We build equipment for Thai dessert kitchens. Our customers fill khanom krok pans by hand, one cup at a time, with a base batter and a topping, and the doses vary. We want a bench-top delta robot station that does the filling.

1. Volume is 10 a year. It is a middle-priced product, well below an industrial food robot.
2. The pan is 354 mm across and 408 mm over its two handles. Its 28 cups are 50 mm wide, on circles of 30, 83 and 136 mm radius (3, 9 and 16 cups). Its top is 195 mm above the bench, on a stove 204 mm square, and it runs near 200 °C. The cook takes it on and off by the handles.
3. Each cup gets 15 ml in all, from either liquid or both in turn. Liquids run from 50 to 100 mPa·s. A pan of the thickest must be filled within 3.5 minutes.
4. Hold at least 1.7 litres of each liquid. Nothing may drip between cups.
5. Payload at the nozzle: 0.2 kg.
6. Bench space while running: 800 x 600 mm, 1,150 mm high. Dry mass at most 20 kg.
7. It must not tip on a 10° slope (the IEC 60335-1 test), with anything that opens either open or shut.
8. Supply is 230 V, 100 W. The kitchen is steamy and gets splashed.
9. Start and stop at the station, and control from a phone. Stop must cut all drive power at once (IEC 60204-1, category 0).
10. After a power cut it restarts from wherever the head stands, with no alignment by hand.
11. Liquid containers and nozzle come off for daily washing without touching any wiring.
12. Include a cold dummy of the pan for teaching and checking.

---

## What the pan asks for

A pan takes 28 × 15 = 420 ml. The outer cups set the reach and the thick batter sets the pumping. The robot's axis lies 31 mm from the pan's centre, so the farthest cup is 136 + 31 = 167 mm out.

The load on the linkage is 0.2 kg payload, 0.135 kg platform with nozzle and half of six 0.025 kg rods: 0.41 kg.

## Main choices

Liquid density is taken as 1.1 kg/l. Line resistance is estimated at 8.4 kPa per ml/s for the thick batter, still to be tested.

| Choice | Alternative, at the brief's limits | Result |
|---|---|---|
| Tanks fixed above the robot | Carried on the platform: 3.7 kg × 9.81 × 0.2 m = 7.3 N m | Far beyond a small servo |
| A pump for each liquid | Gravity: 8.6 kPa / 8.4 = 1 ml/s, 15 s a cup | 7 minutes a pan |
| One column, overhanging beam | Portal with 60 mm posts outside the side arms: 2 × (258 + 60) = 636 mm | Wider than 600 mm |
| Geared servos with absolute sensors | Direct 42 mm steppers, about 0.45 N m | Too weak; a gearbox and home switches would follow |

## A frame open on three sides

The 60 x 60 column stands in the gap between two arms. The beam on top carries the robot below and the tank deck above. Full tanks with their pumps, and the head, give (7.7 kg × 0.13 m + 1.6 kg × 0.25 m) × 9.81 = 14 N m at the column, with deck and beam extra. M8 screws in the profiles' cores draw tight the three kinds of butt joint that carry the overhang: side rails to rear rail, column to rear rail, beam to column. Die-cast brackets square them. Two feet of the same 30 x 30 profile, each drawn to the back of the rear rail by one such screw, reach 60 mm further back.

## A linkage sized from the outer cups

Arms are 200 mm to the elbow and rods 310 mm between balls. Dosing takes the shoulders from about 10° to 71° below level, and the nozzle's rest needs 70°. The allowed range is −15° to 80°. The controller accepts no goal more than 170 mm from an arm's plane, so a rod tilts at most asin(170/310) = 33°; the ball links allow 35°.

## What each shoulder must turn

| | Needed | Available |
|---|---|---|
| Holding | 0.41 kg at 200 mm plus a 0.14 kg arm at 100 mm: 0.94 N m | 0.95 N m, a third of stall |
| Lifting at 3.6 m/s² | 0.94 × 1.37 = 1.3 N m | 2.85 N m stall at 6.6 V |
| Speed | 200 mm/s at the elbow: 57°/s | 410°/s unloaded |

The holding case puts the whole load on one arm at full lever, so it is a cautious figure, but it leaves no reserve. A 696 bearing opposite the servo, 37 mm from the spline, keeps bending off the gears. Dowels place bracket and bearing lug in the motor plate. Elastic bands hold the gear play to one side.

## Pumping thick batter without drips

The weaker pump gives at most 43 kPa; thick batter lowers that, and a trial has to show whether a stronger pump is needed. With 6 kPa of fall, less 19 kPa for the valves, 30 / 8.4 = 3.6 ml/s, or 4.2 s a cup; I plan on 5 s. Doses are timed, and a weighed trial dose sets the time for each batch.

A sprung 6 mm ball in the head closes a 4 mm port. The spring pushes 0.17 N, so it opens at 0.17 / 12.6 mm² = 13.5 kPa. A full tank 0.74 m above the parked valve gives 8.0 kPa, so the valve stays shut.

Both liquids share one nozzle, which puts either in any cup without a second offset. The price is about 2.4 ml of the old liquid in the shared passage at each change, which has to be purged into the drip cup.

Centrifugal pumps don't prime themselves. A bleed screw above the ball vents both lines, with at least 0.6 litre in each tank.

## Tanks that twist off

Each tank holds 7,636 mm² × 257 mm = 1.96 litres. An inner floor slopes 3° to the outlet. With its cock shut and the flat-faced union undone, a tank twists 20° off two shoulder screws; hose and pump stay put.

## Pieces and processes

Ten a year favours stock sections, laser cutting and machining from bar.

| Pieces | Material | Process and what it asks |
|---|---|---|
| Frame rails, feet, column, beam, arms | Aluminium 6063-T6 | Sawn, drilled or tapped where needed; frame screws fall on slots and cores |
| Servo brackets, lugs, platform | Aluminium 6061-T6 | Milled in few set-ups |
| Hubs, horn cups, elbow bars | Aluminium 6061-T6 | Turned; the horn cup's two fits in one chucking |
| Forearm rods, inserts | Aluminium 7075-T6, 42CrMo4 | Sawn tube, turned studs, bonded in a length jig |
| Motor plate, dummy pan | Acrylic | Laser cut; drive holes then machined |
| Nozzle | PTFE, for the heat | Turned; holds no other piece |
| Valve body, hose head, lids | Acetal | Turned |
| Tanks, nozzle stem | Stainless 304 | Tube and laser discs welded; stem turned |
| Cabinet, door | Steel DC01, 1.2 mm | Laser, bent, welded, powder coated |

Servos, pumps, ball links, cocks, supply, breaker, lamps and door handle are bought.

## Mains out of the steam

A hooded cabinet beside the column holds the mains parts. Its door presses an 8 mm sponge gasket by 2.4 mm onto a raised lip. The aerial stands outside the steel. Cabinet, door and supply are earthed, behind a 30 mA breaker.

The stop button is to shut the servo converters down and drop two relays, whatever the controller does. No wire runs to the platform; two 8 mm hoses hang to it in a loop of about 480 mm.

## Assembly and service

Floor frame, column and beam come first. The three drives are built on the motor plate at the bench, with the servo screws tightened last, and the plate goes up under the beam. Platform, rods, deck, tanks, pumps and cabinet follow. For washing, the nozzle unscrews alone with the check valve still shut.

## Check against the brief

1. Volume: suits these processes. Price: not costed.
2. All 28 cups: met, 167 mm needed and 170 mm allowed, but a pan set down more than 3 mm off its place can put a cup's centre out of reach; the 7 mm tip still doses inside the 50 mm cup up to (50 − 7) / 2 = 21.5 mm off centre. Pan removal: to be tested. The rest's seat is 35 mm from the rim, but the parked platform slightly overhangs it. With a rest 130 mm high the pan would rise only about 19 mm before it must slide away. Each millimetre of rest adds one to that lift, so at 160 mm the pan rises about 49 mm, and the rest still ends 5 mm below the pan's top. Whether that is enough has to be tried with a cold pan, and the fall into the drip cup, 30 mm longer, checked for splashes. Heat: not shown; valve body, PVC hoses and acrylic plate have to be measured over a hot pan, and may need other materials.
3. Fill time: to be tested; 28 × 5 s plus two passes of 0.5 s hops is 168 s of the 210 s allowed, and the purge between the liquids comes on top. Dose: to be tested; an emptying tank loses 1.1 × 9.81 × 0.257 = 2.8 kPa of drive, so the controller must stretch the time by about 9% from full to empty, and by more if the pump gives less than 43 kPa.
4. Capacity: met, 1.96 litres against 1.7. Drips: to be tested.
5. Payload 0.2 kg: to be tested. The cautious holding torque already equals the steady rating, and the pull of bands and hoses comes on top. The sum with both is still to be done; above 0.95 N m it takes stronger servos.
6. Space: met, about 723 x 520 x 1,016 mm with arms level, within 800 x 600 x 1,150. Mass: about 18 kg estimated; to be weighed.
7. Tipping: passes by calculation, to be tested on the slope. The cabinet hangs behind the rear rail. Without the feet I estimate 10.7° for the empty robot with its door open. The batter's own centre would lie at atan(150/873) = 9.8°, so full tanks would lower that figure. The feet reach 60 mm further back: they bring the batter to atan(210/873) = 13.5°, and the empty robot, whose centre is lower, past atan(tan 10.7° + 60/873) = 14.4°. To the rear it therefore stays above 13.5° however full the tanks are. Sideways the batter lies at atan(200/873) = 12.9° with both tanks alike. The cabinet hangs to one side: with its door open I estimate 5 kg at 125 mm from the middle, and one full tank alone adds 2.2 kg at 60 mm. In 19 kg without the dummy pan, they move the centre by (5 × 125 + 2.2 × 60) / 19 = 40 mm. Even at the batter's height that leaves atan((200 − 40)/873) = 10.4°, and the robot's centre is lower.
8. Supply: met; at work the servos take 2 A and the pumps 1.2 A at 12 V, or 38 W of the 100, plus lamps and logic. Splash resistance: to be tested; the servos and pumps, outside the cabinet, have no sealing specified and need covers or sealed types.
9. Buttons: met. Stop: planned to cut all drive power at once, but its relays and converters aren't on the modelled board yet, nor is the wireless module. Phone control: its software is to be tested. There are no brakes, so after a stop the head sinks on its gears with about 4 N, and it is parked before switching off. A stop or power cut over the pan leaves the tip in a hot cup: that stays open, and needs brakes or a lifting spring.
10. Restart: met; the servos' sensors are absolute.
11. Washing: met for tanks and nozzle. Each lid stays on its delivery hose, which runs through an eye on it, until that eye is unscrewed.
12. Dummy pan: met, with every cup engraved.

I won't release the model that follows until the slope and the cold pan have both been tried and the open points above are closed.

design.py (build123d, millimetres) builds the pieces and their assembly, and ends with product, the parts list, where each made piece names the folder of its shop programs. Its other words: bodies: what moves as one, the first standing still; joins: how the copies of a body hold; joints: a tree, each at 0 in the pose drawn; stops: copies that meet at the end of a range; loops: pins that close a linkage; springs: their two ends; cables: drawn only; order: each copy with the way it comes from, and how far; show: about six seconds of the product at work; beside: lies by the product; carries: the load of its use; yearly: how many are made in a year; spec: the ratings, loads, sizes and flows of such a product; drives: what moves each axis; tools: tool points with their payload. Part 1 of 4:

FILE: design.py
"""Delta robot that doses two batters into the 28 cups of a khanom krok pan."""

import math
from functools import cache

from build123d import *

# The origin lies on the table, under the middle of the three shoulders.

# ---------------------------------------------------------------- sizes
# Slotted profile, series 30, slot 8
CELL = 30
SLOT_W, SLOT_LIP, SLOT_ROOM, SLOT_WALL, SLOT_DEPTH = 8.2, 2.1, 16.5, 4.8, 9
CORE_D, CORNER_VOID_D, CORNER_VOID_IN, PROFILE_R = 6.8, 3.6, 3.4, 2
CAP_T, CAP_PEG = 3, 8
# Frame
FLOOR_RAIL_L, COLUMN_L, BEAM_L = 400, 600, 300
COLUMN_X = 250
REAR_FOOT_L, REAR_FOOT_Y = 60, 110  # two feet behind the rear rail keep the robot from tipping toward its cabinet
PUMP_RAIL_L, TANK_RAIL_L, DECK_RAIL_L = 300, 220, 175
BRACKET_LEG, BRACKET_W, BRACKET_HOLE = 35, 28, 20
GUSSET_LEG, GUSSET_W, GUSSET_HOLE = 58, 58, 40
ANGLE_WALL, ANGLE_RIB = 4, 2.5
PAN_SCREWS = [(-102, 185), (-195, -110), (90, -185)]  # three brass screws stand on the floor rails
LONG_NUT_TAIL = 15  # their slot nuts reach out beside them
M3_CLEAR, M4_CLEAR, M6_CLEAR, M8_CLEAR = 3.4, 4.5, 6.6, 9
# The three butt joints that carry the overhang are drawn tight by M8 screws in the profiles' cores
END_TAP, END_SINK_D, END_SINK = 24, 14, 9.5
CORES = [(x, y) for x in (-CELL / 2, CELL / 2) for y in (-CELL / 2, CELL / 2)]
SIDE_RAIL_Y, BEAM_ON_COLUMN = (FLOOR_RAIL_L - CELL) / 2, BEAM_L / 2 - CELL
COLUMN_FACE = COLUMN_X - CELL
FRONT_RAIL_X = COLUMN_FACE - FLOOR_RAIL_L - CELL / 2
BEAM_Z = CELL + COLUMN_L
RAIL_Z = BEAM_Z + 2 * CELL
DECK_Z = RAIL_Z + CELL
TANK_RAIL_X = COLUMN_FACE - CELL
DECK_FRONT = TANK_RAIL_X - CELL - DECK_RAIL_L
PUMP_RAIL_X = DECK_FRONT - CELL
DECK_RAIL_Y = (TANK_RAIL_L - CELL) / 2
DECK_T, DECK_L = 2, DECK_RAIL_L + 2 * CELL
BEAM_SCREWS = CORES  # from the tank rail's middle
DECK_SCREWS = [(x, s * DECK_RAIL_Y) for x in (0, 72) for s in (-1, 1)]
DECK_STUDS = [(TANK_RAIL_X - CELL / 2, s * 101) for s in (-1, 1)]

# Delta linkage
ARMS = {"front": 180, "near": 300, "far": 60}  # where each arm points
SHOULDER_R, SHOULDER_DROP = 72, 18
ARM_L, ELBOW_DROP, ROD_L = 200, 17, 310
BALL_SPAN, WRIST_R = 50, 26
SHOULDER_RANGE, BALL_TILT = (-15, 80), 35
SIDE_LIMIT = 170  # the controller takes no goal further from an arm's plane, so that a ball link tilts 33 degrees at most
POSE = (-57, -58, 275)  # middle of the platform
PLATE_R, PLATE_T, PLATE_CORNER = 75, 8, 6  # the triangle's inner radius
PLATE_Z = BEAM_Z - PLATE_T
SHOULDER_Z = PLATE_Z - SHOULDER_DROP
PLATE_SCREWS = [(x, y) for x in (-5, 100) for y in (-CELL / 2, CELL / 2)]
TIE_HOLE, TIE_HOLE_D = (-67, -74), 6
SINK_D, SINK_DEEP = 8.5, 2.6  # for the head of ISO 7380 M4
TUBE, TUBE_WALL, ARM_TAIL, ARM_NOSE = 25, 1.5, 12, 14
PLUG_HEAD, PLUG_DEEP = 4, 10
SLEEVE_D, SLEEVE_BORE, SLEEVE_L, SLEEVE_HOLE, SLEEVE_EDGE = 7, 4.5, 24, 7.1, 0.3  # drops through the upper wall, stands on the lower one and carries the nut
# Standard-size servo, with its 25-tooth spline and round horn
SERVO_L, SERVO_W, SERVO_UP, SERVO_DOWN, SERVO_AXIS = 40.4, 20, 10, 26.7, 10.1
SERVO_EARS, SERVO_EAR_T, SERVO_HOLE_X, SERVO_HOLE_Y, SERVO_HOLE_D = 54.5, 2.5, 49.5, 10, 4.4
COLLAR_D, COLLAR_H, SPLINE_D, SPLINE_H, SPLINE_TEETH, SPLINE_TAP = 13, 1.6, 5.9, 3.8, 25, 4.8
HORN_D, HORN_T, HORN_WEB, HORN_PCD = 20, 2.5, 1.2, 14
SERVO_MID = SERVO_AXIS - SERVO_L / 2
SERVO_HOLES = [(SERVO_MID + i * SERVO_HOLE_X / 2, j * SERVO_HOLE_Y / 2) for i in (-1, 1) for j in (-1, 1)]
SPLINE_TOP = SERVO_UP + COLLAR_H + SPLINE_H
HORN_TOP = SPLINE_TOP + HORN_WEB
HORN_HOLES = [(HORN_PCD / 2 * math.cos(math.radians(a)), HORN_PCD / 2 * math.sin(math.radians(a))) for a in (45, 135, 225, 315)]
PILOT_D, PILOT_PLAY, PILOT_L, PILOT_CLEAR, PILOT_LEAD = 8, 0.03, 4.5, 8.2, 0.3  # the horn cup centres the hub on the horn's rim
HORN_CUP_D, HORN_CUP_WEB, HORN_CUP_RIM = 23, 1.5, 2
SERVO_SIDE = TUBE / 2 + HORN_CUP_WEB + HORN_TOP  # from the arm's middle to the underside of the ears
MOUNT_L, MOUNT_WALL, MOUNT_W, MOUNT_BELOW = 62, 6, 24, 14  # servo bracket
WINDOW_L, WINDOW_W, WINDOW_R = 41.4, 21, 2.5
MOUNT_HOLES = [(-28, 16), (-9, 16)]  # along the arm from the shoulder, across from the bracket's face
MOUNT_SIDE = SERVO_SIDE - SERVO_EAR_T - MOUNT_WALL
DOWEL_D, DOWEL_L, DOWEL_DEEP, DOWEL_HOLE = 3, 12, 7.5, 8  # two in each bracket and lug set the shoulder's axis in the motor plate
DOWEL_TIGHT, DOWEL_FREE = DOWEL_D - 0.02, DOWEL_D + 0.03
MOUNT_DOWELS, LUG_DOWELS = [(-36, 20.5), (-3, 9.5)], (-40, -27)
HUB_D, HUB_PLAY, HUB_L, HUB_NECK_D, HUB_NECK_L = 20, 0.06, 24, 8, 3.2
HUB_RECESS_L, JOURNAL_L, HUB_EDGE, HORN_SCREW_CLEAR = 6, 7, 0.4, 6
HUB_FLOAT = 0.8  # between neck and bearing: the servo alone places the arm along its axis, and that stack may be 0.4 long or short
KEY_WAY_D = 3  # a key reaches the horn screw through the hub, so a servo comes out with its arm left in place
BEARING_BORE, BEARING_D, BEARING_W = 6, 15, 5  # 696
SEAT_D, JOURNAL_D = BEARING_D - 0.01, BEARING_BORE - 0.025  # N7 and e7: the journal slides in with retaining compound, so nothing is pressed through the servo
LUG_T, LUG_R, LUG_BACK, LUG_H, LUG_CLEAR_D = 8, 11.5, 44, 14, 12
LUG_HOLES, LUG_TAP, LUG_LEAD = (-19, -8), 8, 0.3  # the screws of all three lugs lie clear of the beam
LUG_SIDE = HUB_L + HUB_NECK_L + HUB_FLOAT - TUBE / 2 + TUBE_WALL
BAR_D, BAR_L, BAR_SEAT_W, BAR_FLAT, BAR_FLAT_W, BAR_EDGE = 12, 30, TUBE + 0.3, 5, 10, 0.4
PIN_TAP, PIN_DRILL = 7, 9.5  # M3 holes for the ball screws
BALL_D, BALL_W, BALL_NECK = 8, 10, 4.2
EYE_D, EYE_W, LINK_L, LINK_SHANK = 11.5, 3, 18, 6.4
NIB_D, NIB_TIP, NIB_SPAN = 7, 5, BALL_SPAN - BALL_W  # bars and platform end in nibs, which leave the ball links room to tilt
ROD_D, ROD_BORE = 6, 4
INSERT_AT, INSERT_COLLAR, INSERT_STUD, INSERT_PLUG, INSERT_PLUG_D = 21.5, 2, 9, 11, 3.85
INSERT_RELIEF_D, INSERT_RELIEF, INSERT_EDGE = 2.3, 1, 0.4
ROD_TUBE_L = ROD_L - 2 * (INSERT_AT + INSERT_COLLAR)
PLATFORM_T, PLATFORM_BORE, PLATFORM_LEAD, PLATFORM_WAIST_R = 6, 12.2, 0.5, (WRIST_R - NIB_TIP) / 2
POST_D, POST_L, POST_GROOVE_D, POST_GROOVE_W, POST_END, POST_TAP, POST_EDGE = 10, 45, 6, 3, 2, 10, 0.5

# Nozzle; heights from the platform's middle
STEM_D, STEM_PITCH, STEM_RELIEF_D, RELIEF_W, STEM_EDGE = 12, 1, 10.6, 2, 0.7  # M12 x 1
STEM_CORE = STEM_D - STEM_PITCH
FUNNEL_D, FUNNEL_RIM, FUNNEL_END, SPOUT_D, SPOUT_END, TIP_D, TIP_Z = 28, -8, -30, 13, -58, 7, -64
STEM_THREAD, CHAMBER_D, CHAMBER_FLOOR, WAY_D = 12, 7.5, -2, 4
STEM_FLATS, STEM_HEX_H = 16, 3.5  # the steel stem's hexagon lies under the platform, and is tightened with 1.5 N m
NOSE_D, NOSE_RELIEF_D, NOSE_THREAD, NOSE_TAP, NOSE_END = 8, 6.6, -25.5, -27, -28.5  # M8 x 1, two diameters long: the stem's nose carries the nozzle, and its end seals in it
FUNNEL_TOP, RECESS_D, RECESS_FLOOR = -3.3, 21, -7  # the funnel covers the hexagon, and stays clear of it and of the platform
VALVE_D, VALVE_TOP, VALVE_SEAT, VALVE_THREAD = 20, 26, 15, 13.5
FOOT_FLATS, FOOT_H, FOOT_PLAY, POCKET_L, POCKET_R, POCKET_DEEP = 17, 4, 0.1, 21, 5.2, 2  # two flats key the valve body in the platform, so the hoses' twist reaches no thread of the stem
VALVE_FOOT = PLATFORM_T / 2 - POCKET_DEEP
ORING_BORE, ORING_CORD, ORING_ROOM = 7.5, 1.5, 1.2  # both O-rings are squeezed 20%
STEM_TOP = VALVE_SEAT - ORING_ROOM  # the stem's plain tip runs on in the core hole, beyond the tapped length
SPIGOT_THREAD, SPIGOT_TOP, SPIGOT_EDGE, SEAL_BORE, SEAL_PLAY, SEAL_Z, SEAL_W = 37.5, 46, 0.3, 10, 0.1, 43.2, 2
SEAL_ROOT = SEAL_BORE - 2 * ORING_ROOM
CHECK_BALL_D, CHECK_LIFT = 6, 1  # the flow lifts the ball, and only the spring ends its travel
SPRING_D, SPRING_WIRE, SPRING_COILS, SPRING_PRELOAD = 5, 0.3, 10, 2.5  # opens at 13 kPa and is lifted at 18; a full tank presses with 8, a pump with 43 or 54
SPRING_SEAT_D, SPRING_SEAT = 5.3, CHAMBER_FLOOR - 1
CHECK_BALL_Z = VALVE_SEAT - math.sqrt(CHECK_BALL_D**2 - WAY_D**2) / 2
SPRING_L = CHECK_BALL_Z - math.sqrt(CHECK_BALL_D**2 - (SPRING_D - 2 * SPRING_WIRE) ** 2) / 2 - SPRING_SEAT
# The bleed screw vents both lines above the check ball. To prime, fill each tank with 0.6 l or more, open its cock, and open the screw one turn: batter floods
# the pumps and rises in the hoses to the tanks' level. Shut it, and each pump drives the rest of its air out through the nozzle.
BLEED_Z, BLEED_SEAT, BLEED_PORT, BLEED_D, BLEED_PITCH, BLEED_TAP = 20.5, 3.5, 2, 5, 0.8, 5.2  # M5; the seat's distance is from the valve's axis
BLEED_CORE = BLEED_D - BLEED_PITCH
BLEED_TIP_D, BLEED_NOSE_D, BLEED_NOSE, BLEED_THREAD, BLEED_NECK_D, BLEED_NECK = 1, 3.3, 2.3, 8.5, 3.8, 10  # heights from the seat
BLEED_HEAD_D, BLEED_L, BLEED_EDGE, BLEED_BORE, BLEED_CROSS_D, BLEED_CROSS = 10, 14, 0.5, 1.5, 1.2, 1.5
RING_D, RING_T, RING_EDGE, RING_BORE = 26, 5, 0.8, 12.2
HEAD_D, HEAD_L, HEAD_EDGE = 20, 30, 1.2
HEAD_THREAD, HEAD_CORE, HEAD_LEAD, HEAD_ROOM = 8.5, 10, 0.8, 22  # screwed home on the ring, the head leaves a chamber 7 high over the spigot
HOSE_D, HOSE_BORE, HOSE_TURN = 8, 6, 60  # the line through the two hose tails, and the bleed screw, point this way
TAIL_PITCH, TAIL_D, TAIL_THREAD, TAIL_TAP, TAIL_BORE, TAIL_HEX, TAIL_HEX_H, TAIL_L = 10.5, 6, 6, 7.5, 3.5, 8, 3, 18  # M6
FEED_D, FEED_L = 5, 12  # the tails' core holes open into the chamber's roof and side
TAILS = [(s * TAIL_PITCH / 2, 0) for s in (-1, 1)]
BEND_GUARD_D, BEND_GUARD_L = 9, 42  # white sleeves over the hoses' ends
CLIP_W, CLIP_ROOM, CREST_PITCH = 5, 6, 4  # every clip sits on a plain length of its tail, behind the crests
SHORT_TAIL = CLIP_ROOM + 2 * CREST_PITCH

# Tanks and pumps
TANK_X, TANK_Y, TANK_D, TANK_WALL, TANK_L = 130, 60, 101.6, 1.5, 278  # 4 inch dairy tube
BASE_D, BASE_T = 106, 2
OUTLET_H, OUTLET_HOLE = 21, 12
OUTLET_WAYS = (180, 166)
FLOOR_D, FLOOR_T, FLOOR_SLOPE = TANK_D - 2 * TANK_WALL - 0.4, 1.5, 3  # an inner floor falls to the outlet's lower edge, so the tank runs empty
# For washing, the cock is shut and the union nut run back. The flat faces of the union then slide apart as the tank is twisted off two shoulder screws
# in the deck; hose and pump stay where they are. Done up, the union keeps the tank from turning.
TANK_SCREW_D, TANK_SCREW_SHOULDER, TANK_SCREW_HEAD_D, TANK_SCREW_HEAD_H, TANK_SCREW_THREAD = 8, 2.5, 13, 3.1, 9  # DIN 923 M6 x 2.5
KEYHOLE_D, KEYHOLE_W, KEYHOLE_TWIST = 14.5, 8.6, 20
KEYHOLE_WAY = 90 - sum(OUTLET_WAYS) / 2  # from the outlet: both tanks are alike, and each one's outer screw stands on the slot of a deck rail
KEYHOLE_R = (DECK_RAIL_Y - TANK_Y) / math.cos(math.radians(OUTLET_WAYS[0] - OUTLET_WAYS[1]) / 2)
BOSS_D, BOSS_L, BOSS_SPIGOT, BOSS_BORE, BOSS_COLLAR, BOSS_RELIEF_D, BOSS_RELIEF = 16, 11, TANK_WALL, 6, 2.5, 8.4, 1.5
BOSS_SPIGOT_D, BOSS_EDGE = OUTLET_HOLE - 0.2, 0.6
G18_D, G18_PITCH = 9.728, 0.907  # G1/8, ISO 228
COCK_L, COCK_BORE, COCK_FEMALE, COCK_MALE, COCK_FLATS = 39, 6, 7.5, 7, 17  # mini ball valve G1/8
COCK_BALL_D, COCK_STEM_D, COCK_NECK_H, COCK_H, COCK_HANDLE_L = 8.4, 5, 15.5, 25, 22  # its handle lies behind it
UNION_FLATS, UNION_GRIP, UNION_LIP, UNION_BORE = 14, 5.8, 1.5, 7.1  # the nut takes 5.8 of the cock's thread
FLANGE_D, FLANGE_T, BARB_BORE, WASHER_T, WASHER_SQUEEZE = 8.6, 1.5, 4, 1.5, 0.3
FLANGE_BACK, HOSE_START = WASHER_T - WASHER_SQUEEZE + FLANGE_T, 11  # from the cock's end; before the hose the nut has room to run 1 clear of the cock
STRAINER_D, STRAINER_FLOOR_D, STRAINER_DEEP, STRAINER_RIM, STRAINER_WALL = 90, 80, 60, 0.5, 0.2  # its mesh of 0.15 stops what would catch under the check ball, which lifts 1
LID_D, LID_BORE, LID_SKIRT, LID_RIM, CROWN_D, CROWN_H = 118, 102.4, 18, 5, 102, 8
LID_EDGE, LID_HOLLOW_D, LID_HOLLOW, VENT_D, LID_EYE_Z, LID_EYE_WAY = 2, 92, 8, 2, -9, 205  # hollow and vent
LID_MOUTH, LID_LEAD = 105, 2.5  # the skirt's bore widens downward, so the lid can be lifted by one edge
TANK_Z = DECK_Z + DECK_T + BASE_T
PUMP_Z = TANK_Z + OUTLET_H
SUCTION_D, SUCTION_BORE, SUCTION_L, RISER_L = 10, 6, 34, 32
LINER_L = 14  # stiffens the soft hose inside the push-in elbow
BLACK_PUMP_X, BLACK_PUMP_FACE = -35, -38
BLACK_PUMP_D, BLACK_PUMP_L, BLACK_OUTLET = 42, 70, (11, 9, 33)
VOLUTE_D, VOLUTE_L, PUMP_FLANGE_T, VOLUTE_PCD, VOLUTE_SCREW_D, VOLUTE_SCREW_L = 33, 13, 8, 39, 2, 6
VOLUTE_SCREWS = [(VOLUTE_PCD / 2 * i, VOLUTE_PCD / 2 * j) for i, j in ((1, 0), (0, 1), (-1, 0), (0, -1))]
BLACK_FEET = [(PUMP_RAIL_X - CELL / 2 - BLACK_PUMP_X, y) for y in (32, 60)]
CREAM_PUMP_AT, CREAM_PUMP_D, CREAM_PUMP_L, CREAM_MOTOR_L, CREAM_OUTLET, CREAM_FOOT = 139, 38, 66, 40, 10, 25
PUMP_FOOT_T, PUMP_H = 3, PUMP_Z - DECK_Z
ELBOW_D, ELBOW_LEG, INLET_LEG, OUTLET_LEG, OUTLET_WAY, PUSH_IN = 17, 22, 42, 24, -30, 16
CHECK_D, CHECK_L = 19, 14

# Cabinet; its own origin is the middle of the back's lower edge
SHEET, BEND_R = 1.2, 1.2
CABINET_W, CABINET_D, CABINET_H, CABINET_Z = 190, 131, 308, 428
HOOD_D, HOOD_RUN, HOOD_SLOPE, SOFFIT_Z, JAMB = 191, 21, 30, 285, 14
HEADER_DROP, RELIEF = 14, 1.5
DRAIN_AT, DRAIN_D = (43, SOFFIT_Z + 3), 2.5  # in the hood's lip; its hollow drains there
DOOR_W, DOOR_H, DOOR_D, DOOR_GAP, DOOR_Z, DOOR_CORNER = 186, 278, 21, 2, 4, 3.5
GASKET_W, GASKET_T, GASKET_SQUEEZE, GASKET_R = 10, 8, 2.4, 8  # a gutter lip round the opening presses 30% into the sponge gasket in the door
LIP_W, LIP_H, LIP_D = CABINET_W - 2 * JAMB, SOFFIT_Z - HEADER_DROP - JAMB, DOOR_GAP + DOOR_D - GASKET_T + GASKET_SQUEEZE
PANEL_HOLE, HANDLE_HOLE, HANDLE_FLATS = 22.3, 19.3, 16.3  # IEC 60947-5-1 size D22
LAMPS = [(-57, 65), (0, 65), (57, 65)]  # from the door's middle
BUTTONS, BUTTON_TRAVEL = [(-36, -72), (36, -72)], 4
HANDLE = (-37, 1)
DOOR_TIE = (58, -25)
LEGEND_W, LEGEND_TOP, LEGEND_T = 30, 30, 1
LENS_THREAD_D, LENS_THREAD_L = 24, 4  # a lamp comes with its lens screwed in
TONGUE_L, TONGUE_W, TONGUE_T, SPINDLE_SQUARE = 53, 22, 4, 8
RAMP_H, RAMP_ANGLE = 3, 30  # the tongue's bevel draws the door onto its gasket and pads
TONGUE_BACK = DOOR_D + DOOR_GAP + SHEET  # from the door's face to the back of the jamb
HINGE_T, HINGE_EYE, HINGE_OUT, HINGE_BACK, HINGE_NOSE, HINGE_FOOT = 4, 4.6, 5, 3.5, 19, 23
HINGE_PIN, HINGE_BORE, HINGE_Z, DOOR_OPEN = 5, 5.2, (0, 260), 110
HINGE_PIN_L, CROSS_HOLE_D, CROSS_HOLE_END = 12, 1.2, 2.9  # ISO 2341 B: a split pin keeps each hinge pin in, so the locked door comes off only with a tool
SPLIT_D, SPLIT_L, SPLIT_LONGER, SPLIT_EYE_W, SPLIT_EYE_H, SPLIT_OPEN, SPLIT_IN = 1, 8, 2.5, 2, 3, 60, 0.8  # ISO 1234, 1.2 x 8, pushed in until its eye bears
PIVOT_REACH = 70  # the lower hinge lies flat under floor and door, so that its stop loads both sheets edgewise
STOP_PIN_AT, STOP_PIN_D, STOP_PIN_TIGHT = (-2, 16), 5, 4.98  # from the lower hinge's pin
PAD_Z, PAD_T = (77, 207), 2.5  # the shut door squeezes them 20%
STRAP_L, STRAP_W, STRAP_T, STRAP_Z, STRAP_HOLES = 182, 50, 4, (52, 217), (-80, -50)  # two mounting straps across the back
CABINET_SCREWS = [(x, z) for z in STRAP_Z for x in STRAP_HOLES]  # on the slots of column and beam
GLANDS, GLAND_HOLE = [(0, -78), (-50, -74)], 16.2  # harness, mains; M16 x 1.5
AERIAL, AERIAL_HOLE, SMA_D, SMA_L, AERIAL_D, AERIAL_L = (55, -40), 6.5, 6.35, 11, 9, 28  # RP-SMA, 1/4-36, in the floor
EARTH_STUDS, DOOR_STUD = [(x, -106) for x in (-66, -26, 14)], (60, -112)  # for cord, supply and door
BACK_W, BACK_H, BACK_T, BACK_Z, BACK_STAND = 158, 248, 2, 142, 15  # mounting plate; the supply's screws may enter it 2 deep at most
BACK_HOLES = [(x, y) for x in (-71, 71) for y in (-116, 116)]
SUPPLY_L, SUPPLY_W, SUPPLY_H, SUPPLY_AT = 129, 97, 30, (17, 57)
SUPPLY_HOLES = [(x, y) for x in (-52.5, 52.5) for y in (-38.5, 38.5)]
BREAKER_AT, DIN_L, DIN_HOLES = (-56, 62), 42, (-13, 13)  # EN 60715 rail, 35 x 7.5
BOARD_L, BOARD_W, BOARD_T, BOARD_AT, BOARD_STAND = 130, 90, 1.6, (0, -72), 8
BOARD_HOLES = [(x, y) for x in (-60.5, 0, 60.5) for y in (-40.5, 40.5)]
BOARD_HOLE_D, PUMP_PIN_HOLE = 3.2, 1.7
# Each kind of lead has its own keyed connector: poles, pitch, the socket's width and height, the height of the plug's top
CONNECTORS = {"Power": (2, 5, 8.6, 12, 22), "Servo": (3, 2.54, 5.8, 10, 16), "Pump": (2, 3.96, 8.5, 11, 17), "Door": (8, 2.5, 5.8, 7, 10)}
SOCKETS = {"Power": [(-19.5, 39)], "Servo": [(-44 + 27 * k, -39) for k in range(3)], "Pump": [(30, -39), (46, -39)], "Door": [(30, 39)]}  # their middles on the board
SOCKET_WALL, SOCKET_FLOOR, PLUG_PLAY, PLUG_KEY_W, CONTACT_D, CONTACT_L = 0.8, 2, 0.1, 1.5, 0.8, 4
MODULE_AT, MODULE_JACK = (-50, 24), (-44.5, 31, 2.4)  # the wireless module, and its U.FL jack

# Stand and target
STAND_AT, STAND_W, STAND_H, STAND_T = (-2, -31), 204, 189, 3
TARGET_D, TARGET_T, TARGET_TURN, EAR_R, EAR_AT, FACE_T, FACE_INSET = 354, 5, -8, 30, 174, 1, 2
CUP_D, CUP_RINGS, CUP_LINE, CUP_LINE_DEEP = 50, [(30, 3), (83, 9), (136, 16)], 0.3, 0.3
CUPS = [(r * math.cos(2 * math.pi * k / n), r * math.sin(2 * math.pi * k / n)) for r, n in CUP_RINGS for k in range(n)]

# Nozzle rest on the far floor rail, 35 from the pan's rim and below it. The tip's cone stands in the seat, with its mouth free over a drip cup
PARK, REST_H, REST_T, REST_SEAT_D = (90, 160), 160, 2, 11
REST_W, REST_TONGUE_W, REST_TAPER, REST_CORNER = 56, 24, (15, 115), 8
DRIP_CUP_D, DRIP_CUP_H, DRIP_CUP_WALL = 50, 100, 0.5
REST_SCREWS = [(s * 18, SIDE_RAIL_Y - PARK[1]) for s in (-1, 1)]  # from the seat; the cup is pushed back against their heads

UP = (Align.CENTER, Align.CENTER, Align.MIN)
DOWN = (Align.CENTER, Align.CENTER, Align.MAX)


def turned(point, angle):
    c, s = math.cos(math.radians(angle)), math.sin(math.radians(angle))
    return (point[0] * c - point[1] * s, point[0] * s + point[1] * c)


def half_section(*points):
    """The sketch of a round piece, from (radius, z) points."""
    with BuildSketch(Plane.XZ) as section:
        Polygon(*points, align=None)
    return section.sketch


# ---------------------------------------------------------------- frame
@cache
def profile_section(nx, ny):
    """Slotted profile of nx by ny cells."""
    h = CELL / 2
    floor = SLOT_ROOM / 2 - (SLOT_DEPTH - SLOT_WALL)
    side = [(h + 1, SLOT_W / 2), (h - SLOT_LIP, SLOT_W / 2), (h - SLOT_LIP, SLOT_ROOM / 2), (h - SLOT_WALL, SLOT_ROOM / 2), (h - SLOT_DEPTH, floor)]
    slot = side + [(x, -y) for x, y in reversed(side)]
    bay = [(SLOT_DEPTH, floor), (SLOT_WALL, SLOT_ROOM / 2), (SLOT_WALL, h - SLOT_LIP)]  # a quarter of the hollow between two cells
    bay = bay + [(-x, y) for x, y in reversed(bay)]
    cells = [((i - (nx - 1) / 2) * CELL, (j - (ny - 1) / 2) * CELL) for i in range(nx) for j in range(ny)]
    with BuildSketch() as section:
        RectangleRounded(nx * CELL, ny * CELL, PROFILE_R)
        for cx, cy in cells:
            for angle in (0, 90, 180, 270):
                dx, dy = turned((CELL, 0), angle)
                if abs(cx + dx) > nx * h or abs(cy + dy) > ny * h:
                    with Locations(Location((cx, cy), angle)):
                        Polygon(*slot, align=None, mode=Mode.SUBTRACT)
        with Locations(*cells):
            Circle(CORE_D / 2, mode=Mode.SUBTRACT)
        with GridLocations(nx * CELL - 2 * CORNER_VOID_IN, ny * CELL - 2 * CORNER_VOID_IN, 2, 2):
            Circle(CORNER_VOID_D / 2, mode=Mode.SUBTRACT)
        if (nx, ny) == (2, 1):
            Polygon(*bay, *[(-x, -y) for x, y in bay], align=None, mode=Mode.SUBTRACT)
        if (nx, ny) == (2, 2):
            arm = [(SLOT_DEPTH, h - floor), *[(x, y + h) for x, y in bay], (-SLOT_DEPTH, h - floor)]
            Polygon(*[turned(p, a) for a in (0, 90, 180, 270) for p in arm], align=None, mode=Mode.SUBTRACT)
    return section.sketch


def profile(nx, ny, length):
    with BuildPart() as rail:
        extrude(profile_section(nx, ny), amount=length / 2, both=True)
    return rail.part


def make_front_rail():
    return profile(1, 1, FLOOR_RAIL_L)


def make_floor_rail():
    with BuildPart() as rail:
        add(profile(1, 1, FLOOR_RAIL_L))
        with Locations((0, 0, FLOOR_RAIL_L / 2)):
            Hole(4, END_TAP)  # M8
    return rail.part


def make_rear_foot():
    """Its tapped end, at +z, stands against the rear rail."""
    with BuildPart() as foot:
        add(profile(1, 1, REAR_FOOT_L))
        with Locations((0, 0, REAR_FOOT_L / 2)):
            Hole(4, END_TAP)  # M8
    return foot.part


def make_rear_rail():
    """Its rear face is at +x, its underside at +y."""
    with BuildPart() as rail:
        add(profile(2, 1, FLOOR_RAIL_L))
        with Locations(*[Plane((CELL, 0, s * SIDE_RAIL_Y), z_dir=(1, 0, 0)) for s in (-1, 1)], *[Plane((-CELL, 0, s * REAR_FOOT_Y), z_dir=(-1, 0, 0)) for s in (-1, 1)], *[Plane((x, CELL / 2, z), z_dir=(0, 1, 0)) for x, z in CORES]):
            CounterBoreHole(M8_CLEAR / 2, END_SINK_D / 2, END_SINK, 2 * CELL)
    return rail.part


def make_column():
    with BuildPart() as column:
        add(profile(2, 2, COLUMN_L))
        for end in (Plane.XY, Plane.XY.reverse()):
            with Locations(end.offset(COLUMN_L / 2)):
                with Locations(*CORES):
                    Hole(4, END_TAP)  # M8
    return column.part


def make_beam():
    """Its top is at +y."""
    with BuildPart() as beam:
        add(profile(2, 2, BEAM_L))
        with Locations(*[Plane((x, CELL, BEAM_ON_COLUMN + z), z_dir=(0, 1, 0)) for x, z in CORES]):
            CounterBoreHole(M8_CLEAR / 2, END_SINK_D / 2, END_SINK, 2 * CELL)
    return beam.part


def make_pump_rail():
    return profile(2, 1, PUMP_RAIL_L)


def make_deck_rail():
    return profile(1, 1, DECK_RAIL_L)


def make_tank_rail():
    with BuildPart() as rail:
        add(profile(2, 1, TANK_RAIL_L))
        with BuildSketch(Plane.XZ):
            with Locations(*BEAM_SCREWS):
                Circle(M6_CLEAR / 2)
        extrude(amount=CELL, both=True, mode=Mode.SUBTRACT)
    return rail.part


def end_cap(nx, ny):
    with BuildPart() as cap:
        with BuildSketch():
            RectangleRounded(nx * CELL, ny * CELL, PROFILE_R)
        extrude(amount=CAP_T)
        chamfer(cap.edges().group_by(Axis.Z)[-1], 0.8)
        with GridLocations(CELL, CELL, nx, ny):
            Cylinder(CORE_D / 2 - 0.4, CAP_PEG, align=DOWN)
            with PolarLocations(CORE_D / 4, 8):
                Box(CORE_D / 2 + 0.04, 0.8, CAP_PEG - 1, align=DOWN)  # crush ribs, drawn as squeezed
    return cap.part


def angle_bracket(leg, width, hole, across):
    """Die-cast corner with two ribs: its legs lie along x and z."""
    with BuildPart() as bracket:
        with BuildSketch(Plane.XZ):
            Polygon((0, 0), (leg, 0), (leg, ANGLE_WALL + 1), (ANGLE_WALL + 1, leg), (0, leg), align=None)
        extrude(amount=width / 2, both=True)
        with Locations((ANGLE_WALL, 0, ANGLE_WALL)):
            Box(leg, width - 2 * ANGLE_RIB, leg, align=(Align.MIN, Align.CENTER, Align.MIN), mode=Mode.SUBTRACT)
        with Locations(*[(hole, y, 0) for y in across], *[Location((0, y, hole), (0, 90, 0)) for y in across]):
            Cylinder(M6_CLEAR / 2, ANGLE_WALL, align=UP, mode=Mode.SUBTRACT)
    return bracket.part


def slot_nut(thread, tail=0):
    """Nut for slot 8; its shoulders lie on z = 0 and the slot runs along x. Without a tail it is a hammer nut, turned and tight."""
    length, width, body, bevel, neck = 16, 7.8, 4.2, 1.8, 1.6
    with BuildPart() as nut:
        with BuildSketch(Plane.YZ.offset(width / 2)):
            Polygon((-length / 2, 0), (-length / 2, bevel - body), (bevel - length / 2, -body), (length / 2 - bevel, -body), (length / 2, bevel - body), (length / 2, 0), align=None)
        extrude(amount=width + tail, dir=(-1, 0, 0))
        with BuildSketch() as plan:
            with Locations((-tail / 2, 0)):
                Rectangle(width + tail, width)
            if not tail:
                fillet([v for v in plan.vertices() if v.X * v.Y > 0], width * 0.45)
        extrude(amount=neck)
        Cylinder(thread / 2, 4 * body, mode=Mode.SUBTRACT)
    return nut.part


DECK_MID = DECK_FRONT + DECK_L / 2
TANK_SCREWS = [(TANK_X + x, s * TANK_Y + y) for s, outlet in zip((-1, 1), OUTLET_WAYS) for x, y in (turned((k * KEYHOLE_R, 0), outlet + KEYHOLE_WAY) for k in (s, -s))]  # outer, inner
DECK_HOLES = [(x - DECK_MID, y) for x, y in DECK_SCREWS + DECK_STUDS + TANK_SCREWS + [(TANK_RAIL_X + x, y) for x, y in BEAM_SCREWS]]


def make_deck():
    with BuildPart() as deck:
        with BuildSketch():
            RectangleRounded(DECK_L, 2 * TANK_Y + BASE_D, 3)
            with Locations(*DECK_HOLES):
                Circle(M6_CLEAR / 2, mode=Mode.SUBTRACT)
        extrude(amount=DECK_T)
    return deck.part


# ---------------------------------------------------------------- shoulders
def in_plate(in_bracket, in_lug):
    """Where holes of the three brackets and lugs fall in the motor plate."""
    points = [(SHOULDER_R + u, MOUNT_SIDE + t) for u, t in in_bracket] + [(SHOULDER_R + u, -LUG_SIDE - LUG_T / 2) for u in in_lug]
    return [turned(p, way) for way in ARMS.values() for p in points]


PLATE_SINKS, PLATE_DOWELS = [(0, 0), *in_plate(MOUNT_HOLES, LUG_HOLES)], in_plate(MOUNT_DOWELS, LUG_DOWELS)


def motor_plate_blank():
    with BuildSketch() as blank:
        RegularPolygon(2 * PLATE_R, 3)
        fillet(blank.vertices(), PLATE_CORNER)
        with Locations(*PLATE_SCREWS):
            Circle(M6_CLEAR / 2, mode=Mode.SUBTRACT)
        with Locations(TIE_HOLE):
            Circle(TIE_HOLE_D / 2, mode=Mode.SUBTRACT)
    return blank.sketch


def make_motor_plate():
    with BuildPart() as plate:
        extrude(motor_plate_blank(), amount=PLATE_T)
        with Locations(*[(x, y, PLATE_T) for x, y in PLATE_SINKS]):
            CounterBoreHole(M4_CLEAR / 2, SINK_D / 2, SINK_DEEP)
        with Locations(*[(x, y, PLATE_T) for x, y in PLATE_DOWELS]):
            Hole(DOWEL_FREE / 2)
    return plate.part


def make_servo_bracket():
    """The shoulder's axis is z; the face toward the arm lies on z = 0, the flange under the plate at +y."""
    with BuildPart() as bracket:
        with BuildSketch(Plane.YZ.offset(SERVO_MID)):
            Polygon((-MOUNT_BELOW, 0), (-MOUNT_BELOW, -MOUNT_WALL), (WINDOW_W / 2, -MOUNT_WALL), (WINDOW_W / 2, -MOUNT_W), (SHOULDER_DROP, -MOUNT_W), (SHOULDER_DROP, 0), align=None)
        extrude(amount=MOUNT_L / 2, both=True)
        fillet(bracket.edges().filter_by(Axis.Z).group_by(Axis.Y)[0], 4)
        with BuildSketch():
            with Locations((SERVO_MID, 0)):
                RectangleRounded(WINDOW_L, WINDOW_W, WINDOW_R)
            with Locations(*SERVO_HOLES):
                Circle(2)  # M4
        extrude(amount=-MOUNT_WALL, mode=Mode.SUBTRACT)
        with Locations(*[Location((u, SHOULDER_DROP, -t), (90, 0, 0)) for u, t in MOUNT_HOLES]):
            Cylinder(2, SHOULDER_DROP - WINDOW_W / 2, align=UP, mode=Mode.SUBTRACT)  # M4
        with Locations(*[Location((u, SHOULDER_DROP, -t), (90, 0, 0)) for u, t in MOUNT_DOWELS]):
            Cylinder(DOWEL_TIGHT / 2, DOWEL_HOLE, align=UP, mode=Mode.SUBTRACT)
    return bracket.part


def lug_outline():
    with BuildSketch() as outline:
        with BuildLine():
            Polyline((0, -LUG_R), (-LUG_R, -LUG_R), (-LUG_R - (LUG_R + SHOULDER_DROP - LUG_H), SHOULDER_DROP - LUG_H), (-LUG_BACK, SHOULDER_DROP - LUG_H), (-LUG_BACK, SHOULDER_DROP), (LUG_R, SHOULDER_DROP), (LUG_R, 0))
            RadiusArc((LUG_R, 0), (0, -LUG_R), LUG_R)
        make_face()
        fillet(outline.vertices().filter_by(lambda v: -LUG_BACK + 1 < v.X < -1), 6)
    return outline.sketch


def make_bearing_lug():
    """The face toward the arm lies on z = 0."""
    with BuildPart() as lug:
        extrude(lug_outline(), amount=LUG_T, dir=(0, 0, 1))
        Cylinder(LUG_CLEAR_D / 2, LUG_T, align=UP, mode=Mode.SUBTRACT)
        Cylinder(SEAT_D / 2, BEARING_W, align=UP, mode=Mode.SUBTRACT)  # seat of the 696 bearing
        Cone(SEAT_D / 2 + LUG_LEAD, SEAT_D / 2, LUG_LEAD, align=UP, mode=Mode.SUBTRACT)
        for u in LUG_HOLES:
            with Locations(Location((u, SHOULDER_DROP, LUG_T / 2), (90, 0, 0))):
                Cylinder(2, LUG_TAP, align=UP, mode=Mode.SUBTRACT)  # M4
                Cylinder(1.65, LUG_TAP + 2.5, align=UP, mode=Mode.SUBTRACT)
        with Locations(*[Location((u, SHOULDER_DROP, LUG_T / 2), (90, 0, 0)) for u in LUG_DOWELS]):
            Cylinder(DOWEL_TIGHT / 2, DOWEL_HOLE, align=UP, mode=Mode.SUBTRACT)
    return lug.part


def dowel_pin(d, length):
    with BuildPart() as dowel:
        Cylinder(d / 2, length, align=UP)
        chamfer(dowel.edges().filter_by(GeomType.CIRCLE), 0.1 * d)
    return dowel.part


def bearing_ring(outside, bore):
    with BuildPart() as ring:
        add(tube(outside, bore, BEARING_W))
        chamfer(ring.edges().filter_by(GeomType.CIRCLE), 0.2)
    return ring.part


def make_servo_case():
    with BuildPart() as case:
        with Locations((SERVO_MID, 0, -SERVO_DOWN)):
            Box(SERVO_L, SERVO_W, SERVO_UP + SERVO_DOWN, align=UP)
        fillet(case.edges().filter_by(Axis.Z), 1)
        for z in (4.9, -17.5):  # seams between lid, middle and floor
            with BuildSketch(Plane.XY.offset(z)):
                with Locations((SERVO_MID, 0)):
                    Rectangle(SERVO_L + 1, SERVO_W + 1)
                    Rectangle(SERVO_L - 0.5, SERVO_W - 0.5, mode=Mode.SUBTRACT)
            extrude(amount=0.25, mode=Mode.SUBTRACT)
        with BuildSketch():
            with Locations((SERVO_MID, 0)):
                RectangleRounded(SERVO_EARS, SERVO_W, 1.6)
            with Locations(*SERVO_HOLES):
                Circle(SERVO_HOLE_D / 2, mode=Mode.SUBTRACT)
        extrude(amount=SERVO_EAR_T)
        with Locations((0, 0, SERVO_UP)):
            Cylinder(COLLAR_D / 2, COLLAR_H, align=UP)
        with Locations((-8, 0, SERVO_UP)):
            Cylinder(5, COLLAR_H, align=UP)
        with Locations((0, 0, SERVO_UP + COLLAR_H)):
            Hole(SPLINE_D / 2 + 0.2, 2)
        with Locations((SERVO_AXIS, 0, 4 - SERVO_DOWN)):
            Box(3, 4.5, 1.9, mode=Mode.SUBTRACT)  # where the lead comes out
    return case.part


def spline_section():
    with BuildSketch() as teeth:
        Circle(SPLINE_D / 2)
        with PolarLocations(SPLINE_D / 2, SPLINE_TEETH):
            Rectangle(0.1 * SPLINE_D, 1.3 * SPLINE_D / SPLINE_TEETH, mode=Mode.SUBTRACT)
    return teeth.sketch


def make_servo_output():
    with BuildPart() as output:
        with Locations((0, 0, SERVO_UP + COLLAR_H - 2)):
            Cylinder(SPLINE_D / 2, 2.4, align=UP)
        with BuildSketch(Plane.XY.offset(SPLINE_TOP)):
            add(spline_section())
        extrude(amount=0.4 - SPLINE_H)
        with Locations((0, 0, SPLINE_TOP)):
            Hole(1.5, SPLINE_TAP)  # M3
    return output.part


def make_servo_horn():
    with BuildPart() as horn:
        with Locations((0, 0, HORN_TOP)):
            Cylinder(HORN_D / 2, HORN_T, align=DOWN)
            Cylinder(4.5, HORN_WEB + SPLINE_H - 0.5, align=DOWN)
            Hole(1.6)
            with Locations(*HORN_HOLES):
                Hole(1.5)  # M3
        with BuildSketch(Plane.XY.offset(SPLINE_TOP)):
            add(spline_section())
        extrude(amount=-SPLINE_H, mode=Mode.SUBTRACT)
    return horn.part


def make_horn_cup():
    """The horn's face lies on z = 0; the pilot passes through the arm's wall into the hub."""
    seat, pilot, end = (HORN_D + PILOT_PLAY) / 2, (PILOT_D - PILOT_PLAY) / 2, HORN_CUP_WEB + PILOT_L
    with BuildPart() as cup:
        revolve(half_section((HORN_SCREW_CLEAR / 2, 0), (seat, 0), (seat, PILOT_LEAD - HORN_CUP_RIM), (seat + PILOT_LEAD, -HORN_CUP_RIM), (HORN_CUP_D / 2, -HORN_CUP_RIM),
                             (HORN_CUP_D / 2, HORN_CUP_WEB), (pilot, HORN_CUP_WEB), (pilot, end), (HORN_SCREW_CLEAR / 2, end)), Axis.Z)
        with Locations(*HORN_HOLES):
            Cylinder(M3_CLEAR / 2, HORN_CUP_WEB, align=UP, mode=Mode.SUBTRACT)
    return cup.part


def make_arm_hub():
    """Passes through one wall of the arm and clamps the other against the horn cup."""
    r, neck, end = (HUB_D - HUB_PLAY) / 2, HUB_L + HUB_NECK_L, HUB_L + HUB_NECK_L + JOURNAL_L
    with BuildPart() as hub:
        revolve(half_section((KEY_WAY_D / 2, HUB_RECESS_L), (PILOT_D / 2, HUB_RECESS_L), (PILOT_D / 2, PILOT_LEAD), (PILOT_D / 2 + PILOT_LEAD, 0), (r - HUB_EDGE, 0), (r, HUB_EDGE), (r, HUB_L),
                             (HUB_NECK_D / 2, HUB_L), (HUB_NECK_D / 2, neck), (JOURNAL_D / 2, neck), (JOURNAL_D / 2, end - HUB_EDGE), (JOURNAL_D / 2 - HUB_EDGE, end), (KEY_WAY_D / 2, end)), Axis.Z)
        with Locations(*HORN_HOLES):
            Cylinder(M3_CLEAR / 2, HUB_L, align=UP, mode=Mode.SUBTRACT)
    return hub.part


def make_upper_arm():
    """Along x from the shoulder, whose axis is y; the horn cup lies on the +y wall."""
    with BuildPart() as arm:
        with BuildSketch(Plane.YZ.offset(-ARM_TAIL)):
            Rectangle(TUBE, TUBE)
            Rectangle(TUBE - 2 * TUBE_WALL, TUBE - 2 * TUBE_WALL, mode=Mode.SUBTRACT)
        extrude(amount=ARM_TAIL + ARM_L + ARM_NOSE)
        with BuildSketch(Plane.XZ):
            Circle(HUB_D / 2)
        extrude(amount=TUBE, mode=Mode.SUBTRACT)
        with BuildSketch(Plane.XZ):
            Circle(PILOT_CLEAR / 2)
            with Locations(*HORN_HOLES):
                Circle(M3_CLEAR / 2)
        extrude(amount=-TUBE, mode=Mode.SUBTRACT)
        with Locations((ARM_L, 0, 0)):
            Cylinder(M4_CLEAR / 2, TUBE / 2, align=DOWN, mode=Mode.SUBTRACT)
            Cylinder(SLEEVE_HOLE / 2, TUBE / 2, align=UP, mode=Mode.SUBTRACT)
    return arm.part


def make_elbow_sleeve():
    with BuildPart() as sleeve:
        Cylinder(SLEEVE_D / 2, SLEEVE_L, align=UP)
        chamfer(sleeve.edges().filter_by(GeomType.CIRCLE), SLEEVE_EDGE)
        Hole(SLEEVE_BORE / 2)
    return sleeve.part


def make_arm_plug():
    inside = TUBE - 2 * TUBE_WALL
    with BuildPart() as plug:
        with BuildSketch():
            RectangleRounded(TUBE + 1, TUBE + 1, 2)
        extrude(amount=PLUG_HEAD)
        fillet(plug.edges().group_by(Axis.Z)[-1], 1.6)
        Box(inside - 2.4, inside - 2.4, PLUG_DEEP, align=DOWN)
        with Locations(*[(0, 0, -z) for z in (2, 5, 8)]):
            Box(inside + 0.08, inside + 0.08, 0.9)  # barbed ribs, drawn as squeezed
        Box(inside - 5.6, inside - 5.6, PLUG_DEEP, align=DOWN, mode=Mode.SUBTRACT)
    return plug.part


def make_band_post():
    """Hangs under the plate; the three elastic bands loop round its groove."""
    r, groove = POST_D / 2, POST_END + POST_GROOVE_W
    with BuildPart() as post:
        revolve(half_section((0, 0), (r - POST_EDGE, 0), (r, POST_EDGE), (r, POST_END), (POST_GROOVE_D / 2, POST_END), (POST_GROOVE_D / 2, groove), (r, groove), (r, POST_L), (0, POST_L)), Axis.Z)
        with Locations((0, 0, POST_L)):
            Hole(2, POST_TAP)  # M4
            Hole(1.65, POST_TAP + 2.5)
    return post.part


# ---------------------------------------------------------------- forearms and platform
def make_elbow_bar():
    """Along z; the arm lies in the seat at +x, between two lips that keep the bar square."""
    with BuildPart() as bar:
        Cylinder(BAR_D / 2, BAR_L)
        chamfer(bar.edges().filter_by(GeomType.CIRCLE), BAR_EDGE)
        for end in (Plane.XY, Plane.XY.reverse()):
            with Locations(end.offset(BAR_L / 2)):
                Cone(NIB_D / 2, NIB_TIP / 2, (NIB_SPAN - BAR_L) / 2, align=UP)
            with Locations(end.offset(NIB_SPAN / 2)):
                Hole(1.5, PIN_TAP)  # M3
                Hole(1.25, PIN_DRILL)
        with Locations((ELBOW_DROP - TUBE / 2, 0, 0)):
            Box(BAR_D, BAR_D, BAR_SEAT_W, align=(Align.MIN, Align.CENTER, Align.CENTER), mode=Mode.SUBTRACT)
        with Locations((-BAR_FLAT, 0, 0)):
            Box(BAR_D, BAR_D, BAR_FLAT_W, align=(Align.MAX, Align.CENTER, Align.CENTER), mode=Mode.SUBTRACT)
        Cylinder(M4_CLEAR / 2, BAR_D, rotation=(0, 90, 0), mode=Mode.SUBTRACT)
    return bar.part


def make_link_ball():
    with BuildPart() as ball:
        Sphere(BALL_D / 2)
        Cylinder(BALL_NECK / 2, BALL_W)
        Cylinder(1.5 + 0.02, BALL_W, mode=Mode.SUBTRACT)
    return ball.part


def make_link_eye():
    """The ball's middle is the origin, the shank points along x."""
    r = LINK_SHANK / 2
    with BuildPart() as eye:
        with BuildSketch():
            Polygon((EYE_D / 2 - 1, 0), (EYE_D / 2 - 1, 1.4), (EYE_D / 2, 1.4), (9, r), (LINK_L, r), (LINK_L, 0), align=None)
        revolve(axis=Axis.X)
        Cylinder(EYE_D / 2, EYE_W)
        Sphere(BALL_D / 2 + 0.03, mode=Mode.SUBTRACT)
        with Locations(Location((LINK_L, 0, 0), (0, 90, 0))):
            Hole(1.5, 8)  # M3
    return eye.part


def make_rod_insert():
    """The collar's outer face lies on z = 0, the M3 stud below it, the bonded plug above."""
    plug, end = INSERT_PLUG_D / 2, INSERT_COLLAR + INSERT_PLUG
    with BuildPart() as insert:
        revolve(half_section((0, -INSERT_STUD), (1.5 - INSERT_EDGE, -INSERT_STUD), (1.5, INSERT_EDGE - INSERT_STUD), (1.5, -INSERT_RELIEF), (INSERT_RELIEF_D / 2, -INSERT_RELIEF), (INSERT_RELIEF_D / 2, 0),
                             (ROD_D / 2, 0), (ROD_D / 2, INSERT_COLLAR), (plug, INSERT_COLLAR), (plug, end - INSERT_EDGE), (plug - INSERT_EDGE, end), (0, end)), Axis.Z)
    return insert.part


def tube(outside, bore, length):
    with BuildPart() as piece:
        with BuildSketch():
            Circle(outside / 2)
            Circle(bore / 2, mode=Mode.SUBTRACT)
        extrude(amount=length)
    return piece.part


def make_forearm_rod():
    return tube(ROD_D, ROD_BORE, ROD_TUBE_L)

def platform_outline():
    with BuildSketch() as outline:
        for way in ARMS.values():
            with Locations(Location((0, 0), way)):
                Rectangle(WRIST_R + NIB_TIP / 2, NIB_SPAN, align=(Align.MIN, Align.CENTER))
        with Locations(*[turned((-WRIST_R, 0), way) for way in ARMS.values()]):
            Circle(PLATFORM_WAIST_R, mode=Mode.SUBTRACT)
    return outline.sketch


WRIST_HOLES = [((*turned((WRIST_R, s * NIB_SPAN / 2), way), 0), (*turned((0, -s), way), 0)) for way in ARMS.values() for s in (-1, 1)]


def platform_pocket():
    with BuildSketch() as pocket:
        RectangleRounded(POCKET_L, FOOT_FLATS + FOOT_PLAY, POCKET_R)
    return pocket.sketch


def make_platform():
    with BuildPart() as platform:
        extrude(platform_outline(), amount=PLATFORM_T / 2, both=True)
        with BuildSketch(Plane.XY.offset(VALVE_FOOT)):
            add(platform_pocket())
        extrude(amount=POCKET_DEEP, mode=Mode.SUBTRACT)
        with Locations(Plane.XY.reverse().offset(PLATFORM_T / 2)):
            CounterSinkHole(PLATFORM_BORE / 2, PLATFORM_BORE / 2 + PLATFORM_LEAD, counter_sink_angle=90)
        with Locations(*[Plane(mouth, z_dir=inward) for mouth, inward in WRIST_HOLES]):
            Cylinder(1.5, PIN_TAP, align=UP, mode=Mode.SUBTRACT)  # M3
            Cylinder(1.25, PIN_DRILL, align=UP, mode=Mode.SUBTRACT)
    return platform.part


# ---------------------------------------------------------------- nozzle
def make_nozzle():
    """Of PTFE, which bears the heat over the pan. It holds nothing, and comes off alone with the check valve still shut."""
    with BuildPart() as nozzle:
        revolve(half_section((0, TIP_Z), (TIP_D / 2, TIP_Z), (SPOUT_D / 2, SPOUT_END), (SPOUT_D / 2, FUNNEL_END), (FUNNEL_D / 2, FUNNEL_RIM), (FUNNEL_D / 2, FUNNEL_TOP), (0, FUNNEL_TOP)), Axis.Z)
        with Locations((0, 0, FUNNEL_TOP)):
            Hole(RECESS_D / 2, FUNNEL_TOP - RECESS_FLOOR)
            Hole(NOSE_D / 2, FUNNEL_TOP - NOSE_TAP)  # M8 x 1
            Hole((NOSE_D - STEM_PITCH) / 2, FUNNEL_TOP - NOSE_END)
            Hole(WAY_D / 2)
    return nozzle.part


STEM_HEX_TOP = -PLATFORM_T / 2
STEM_HEX_END = STEM_HEX_TOP - STEM_HEX_H


def make_nozzle_stem():
    """The hollow bolt that draws the valve body into the platform's pocket; it holds the check ball's spring."""
    r, relief, nose, nose_relief = STEM_D / 2, STEM_RELIEF_D / 2, NOSE_D / 2, NOSE_RELIEF_D / 2
    with BuildPart() as stem:
        revolve(half_section((0, NOSE_END), (nose_relief, NOSE_END), (nose_relief, NOSE_THREAD), (nose, NOSE_THREAD + STEM_EDGE), (nose, STEM_HEX_END - RELIEF_W), (nose_relief, STEM_HEX_END - RELIEF_W),
                             (nose_relief, STEM_HEX_TOP), (r, STEM_HEX_TOP), (r, VALVE_FOOT - RELIEF_W), (relief, VALVE_FOOT - RELIEF_W), (relief, VALVE_FOOT), (r, VALVE_FOOT),
                             (r, STEM_THREAD - STEM_EDGE), (relief, STEM_THREAD), (relief, STEM_TOP), (0, STEM_TOP)), Axis.Z)
        with BuildSketch(Plane.XY.offset(STEM_HEX_END)):
            RegularPolygon(STEM_FLATS / 2, 6, major_radius=False)
        extrude(amount=STEM_HEX_H)
        with Locations((0, 0, STEM_TOP)):
            Hole(CHAMBER_D / 2, STEM_TOP - CHAMBER_FLOOR)
            Hole(SPRING_SEAT_D / 2, STEM_TOP - SPRING_SEAT)
            Hole(WAY_D / 2)
    return stem.part


def make_valve_body():
    """The stem's nut, keyed in the platform; the check ball seats on the edge of its bore."""
    low, r, tip = VALVE_FOOT, STEM_D / 2, (SEAL_BORE - SEAL_PLAY) / 2
    groove = [(tip, SEAL_Z - SEAL_W / 2), (SEAL_ROOT / 2, SEAL_Z - SEAL_W / 2), (SEAL_ROOT / 2, SEAL_Z + SEAL_W / 2), (tip, SEAL_Z + SEAL_W / 2)]
    with BuildPart() as body:
        revolve(half_section((r, low), (VALVE_D / 2, low), (VALVE_D / 2, VALVE_TOP), (STEM_RELIEF_D / 2, VALVE_TOP), (STEM_RELIEF_D / 2, VALVE_TOP + RELIEF_W), (r, VALVE_TOP + RELIEF_W),
                             (r, SPIGOT_THREAD), (tip, SPIGOT_THREAD + r - tip), *groove, (tip, SPIGOT_TOP - SPIGOT_EDGE), (tip - SPIGOT_EDGE, SPIGOT_TOP),
                             (WAY_D / 2, SPIGOT_TOP), (WAY_D / 2, VALVE_SEAT), (STEM_CORE / 2, VALVE_SEAT), (STEM_CORE / 2, VALVE_THREAD), (r, VALVE_THREAD)), Axis.Z)
        with Locations(*[(0, s * (FOOT_FLATS + VALVE_D) / 2, low) for s in (-1, 1)]):
            Box(VALVE_D, VALVE_D, FOOT_H, align=UP, mode=Mode.SUBTRACT)
        with Locations(Plane.YZ.offset(VALVE_D / 2)):
            with Locations((0, BLEED_Z)):
                Hole(BLEED_D / 2, BLEED_TAP)  # M5
                Hole(BLEED_CORE / 2, VALVE_D / 2 - BLEED_SEAT)
                Hole(BLEED_PORT / 2, VALVE_D / 2)
    return body.part


def make_bleed_screw():
    """Its cone shuts the port's edge at z = 0; opened, air leaves by the cross hole and the bore. The head is knurled."""
    tip, nose, r, head = BLEED_TIP_D / 2, BLEED_NOSE_D / 2, BLEED_D / 2, BLEED_HEAD_D / 2
    with BuildPart() as bleed:
        revolve(half_section((0, tip - BLEED_PORT / 2), (tip, tip - BLEED_PORT / 2), (nose, nose - BLEED_PORT / 2), (nose, BLEED_NOSE), (r - BLEED_EDGE, BLEED_NOSE), (r, BLEED_NOSE + BLEED_EDGE),
                             (r, BLEED_THREAD), (BLEED_NECK_D / 2, BLEED_THREAD), (BLEED_NECK_D / 2, BLEED_NECK), (head - BLEED_EDGE, BLEED_NECK), (head, BLEED_NECK + BLEED_EDGE),
                             (head, BLEED_L - BLEED_EDGE), (head - BLEED_EDGE, BLEED_L), (0, BLEED_L)), Axis.Z)
        with Locations((0, 0, BLEED_L)):
            Hole(BLEED_BORE / 2, BLEED_L - BLEED_CROSS)
        with Locations((0, 0, BLEED_CROSS)):
            Cylinder(BLEED_CROSS_D / 2, BLEED_D, rotation=(0, 90, 0), mode=Mode.SUBTRACT)
    return bleed.part


def make_lock_ring():
    """The hose head locks against it on the valve body's shoulder."""
    with BuildPart() as ring:
        Cylinder(RING_D / 2, RING_T, align=UP)
        chamfer(ring.edges().group_by(Axis.Z)[-1], RING_EDGE)
        Hole(RING_BORE / 2)
    return ring.part


def make_hose_head():
    """For washing, both cocks are shut and the tip is held over the drip cup. Nozzle and stem come out below, the valve body is lifted and unscrewed, and the hoses stay on."""
    with BuildPart() as head:
        revolve(half_section((STEM_D / 2, 0), (HEAD_D / 2, 0), (HEAD_D / 2, HEAD_L), (0, HEAD_L), (0, HEAD_ROOM), (SEAL_BORE / 2, HEAD_ROOM),
                             (SEAL_BORE / 2, HEAD_CORE + HEAD_LEAD), (STEM_CORE / 2, HEAD_CORE), (STEM_CORE / 2, HEAD_THREAD), (STEM_D / 2, HEAD_THREAD)), Axis.Z)
        fillet(head.edges().filter_by(GeomType.CIRCLE).sort_by(Axis.Z)[-1], HEAD_EDGE)
        with Locations(*[(x, y, HEAD_L) for x, y in TAILS]):
            Hole(TAIL_D / 2, TAIL_TAP)  # M6
            Hole(FEED_D / 2, FEED_L)
    return head.part


def make_valve_spring():
    return tube(SPRING_D, SPRING_D - 2 * SPRING_WIRE, SPRING_L)


def make_o_ring():
    with BuildPart() as ring:
        Torus((ORING_BORE + ORING_CORD) / 2, ORING_CORD / 2)
    return ring.part


def steel_ball(d):
    with BuildPart() as ball:
        Sphere(d / 2)
    return ball.part


# ---------------------------------------------------------------- tanks and pumps
def make_tank_tube():
    with BuildPart() as tank:
        add(tube(TANK_D, TANK_D - 2 * TANK_WALL, TANK_L))
        with Locations(Location((0, 0, OUTLET_H), (0, 90, 0))):
            Cylinder(OUTLET_HOLE / 2, TANK_D, align=UP, mode=Mode.SUBTRACT)
    return tank.part


def make_tank_base():
    """Its two keyholes also drain the hollow under the floor."""
    with BuildPart() as base:
        with BuildSketch():
            Circle(BASE_D / 2)
            for angle in (KEYHOLE_WAY, KEYHOLE_WAY + 180):
                with BuildLine(mode=Mode.PRIVATE):
                    arc = CenterArc((0, 0), KEYHOLE_R, angle, KEYHOLE_TWIST)
                SlotArc(arc, KEYHOLE_W, mode=Mode.SUBTRACT)
                with Locations(arc @ 1):
                    Circle(KEYHOLE_D / 2, mode=Mode.SUBTRACT)
        extrude(amount=BASE_T)
    return base.part


def make_tank_floor():
    """Welded through from below before the base goes on, so that the bead fills the corner inside."""
    with BuildPart() as floor:
        Cylinder(FLOOR_D / 2, FLOOR_T, align=UP)
    return floor.part
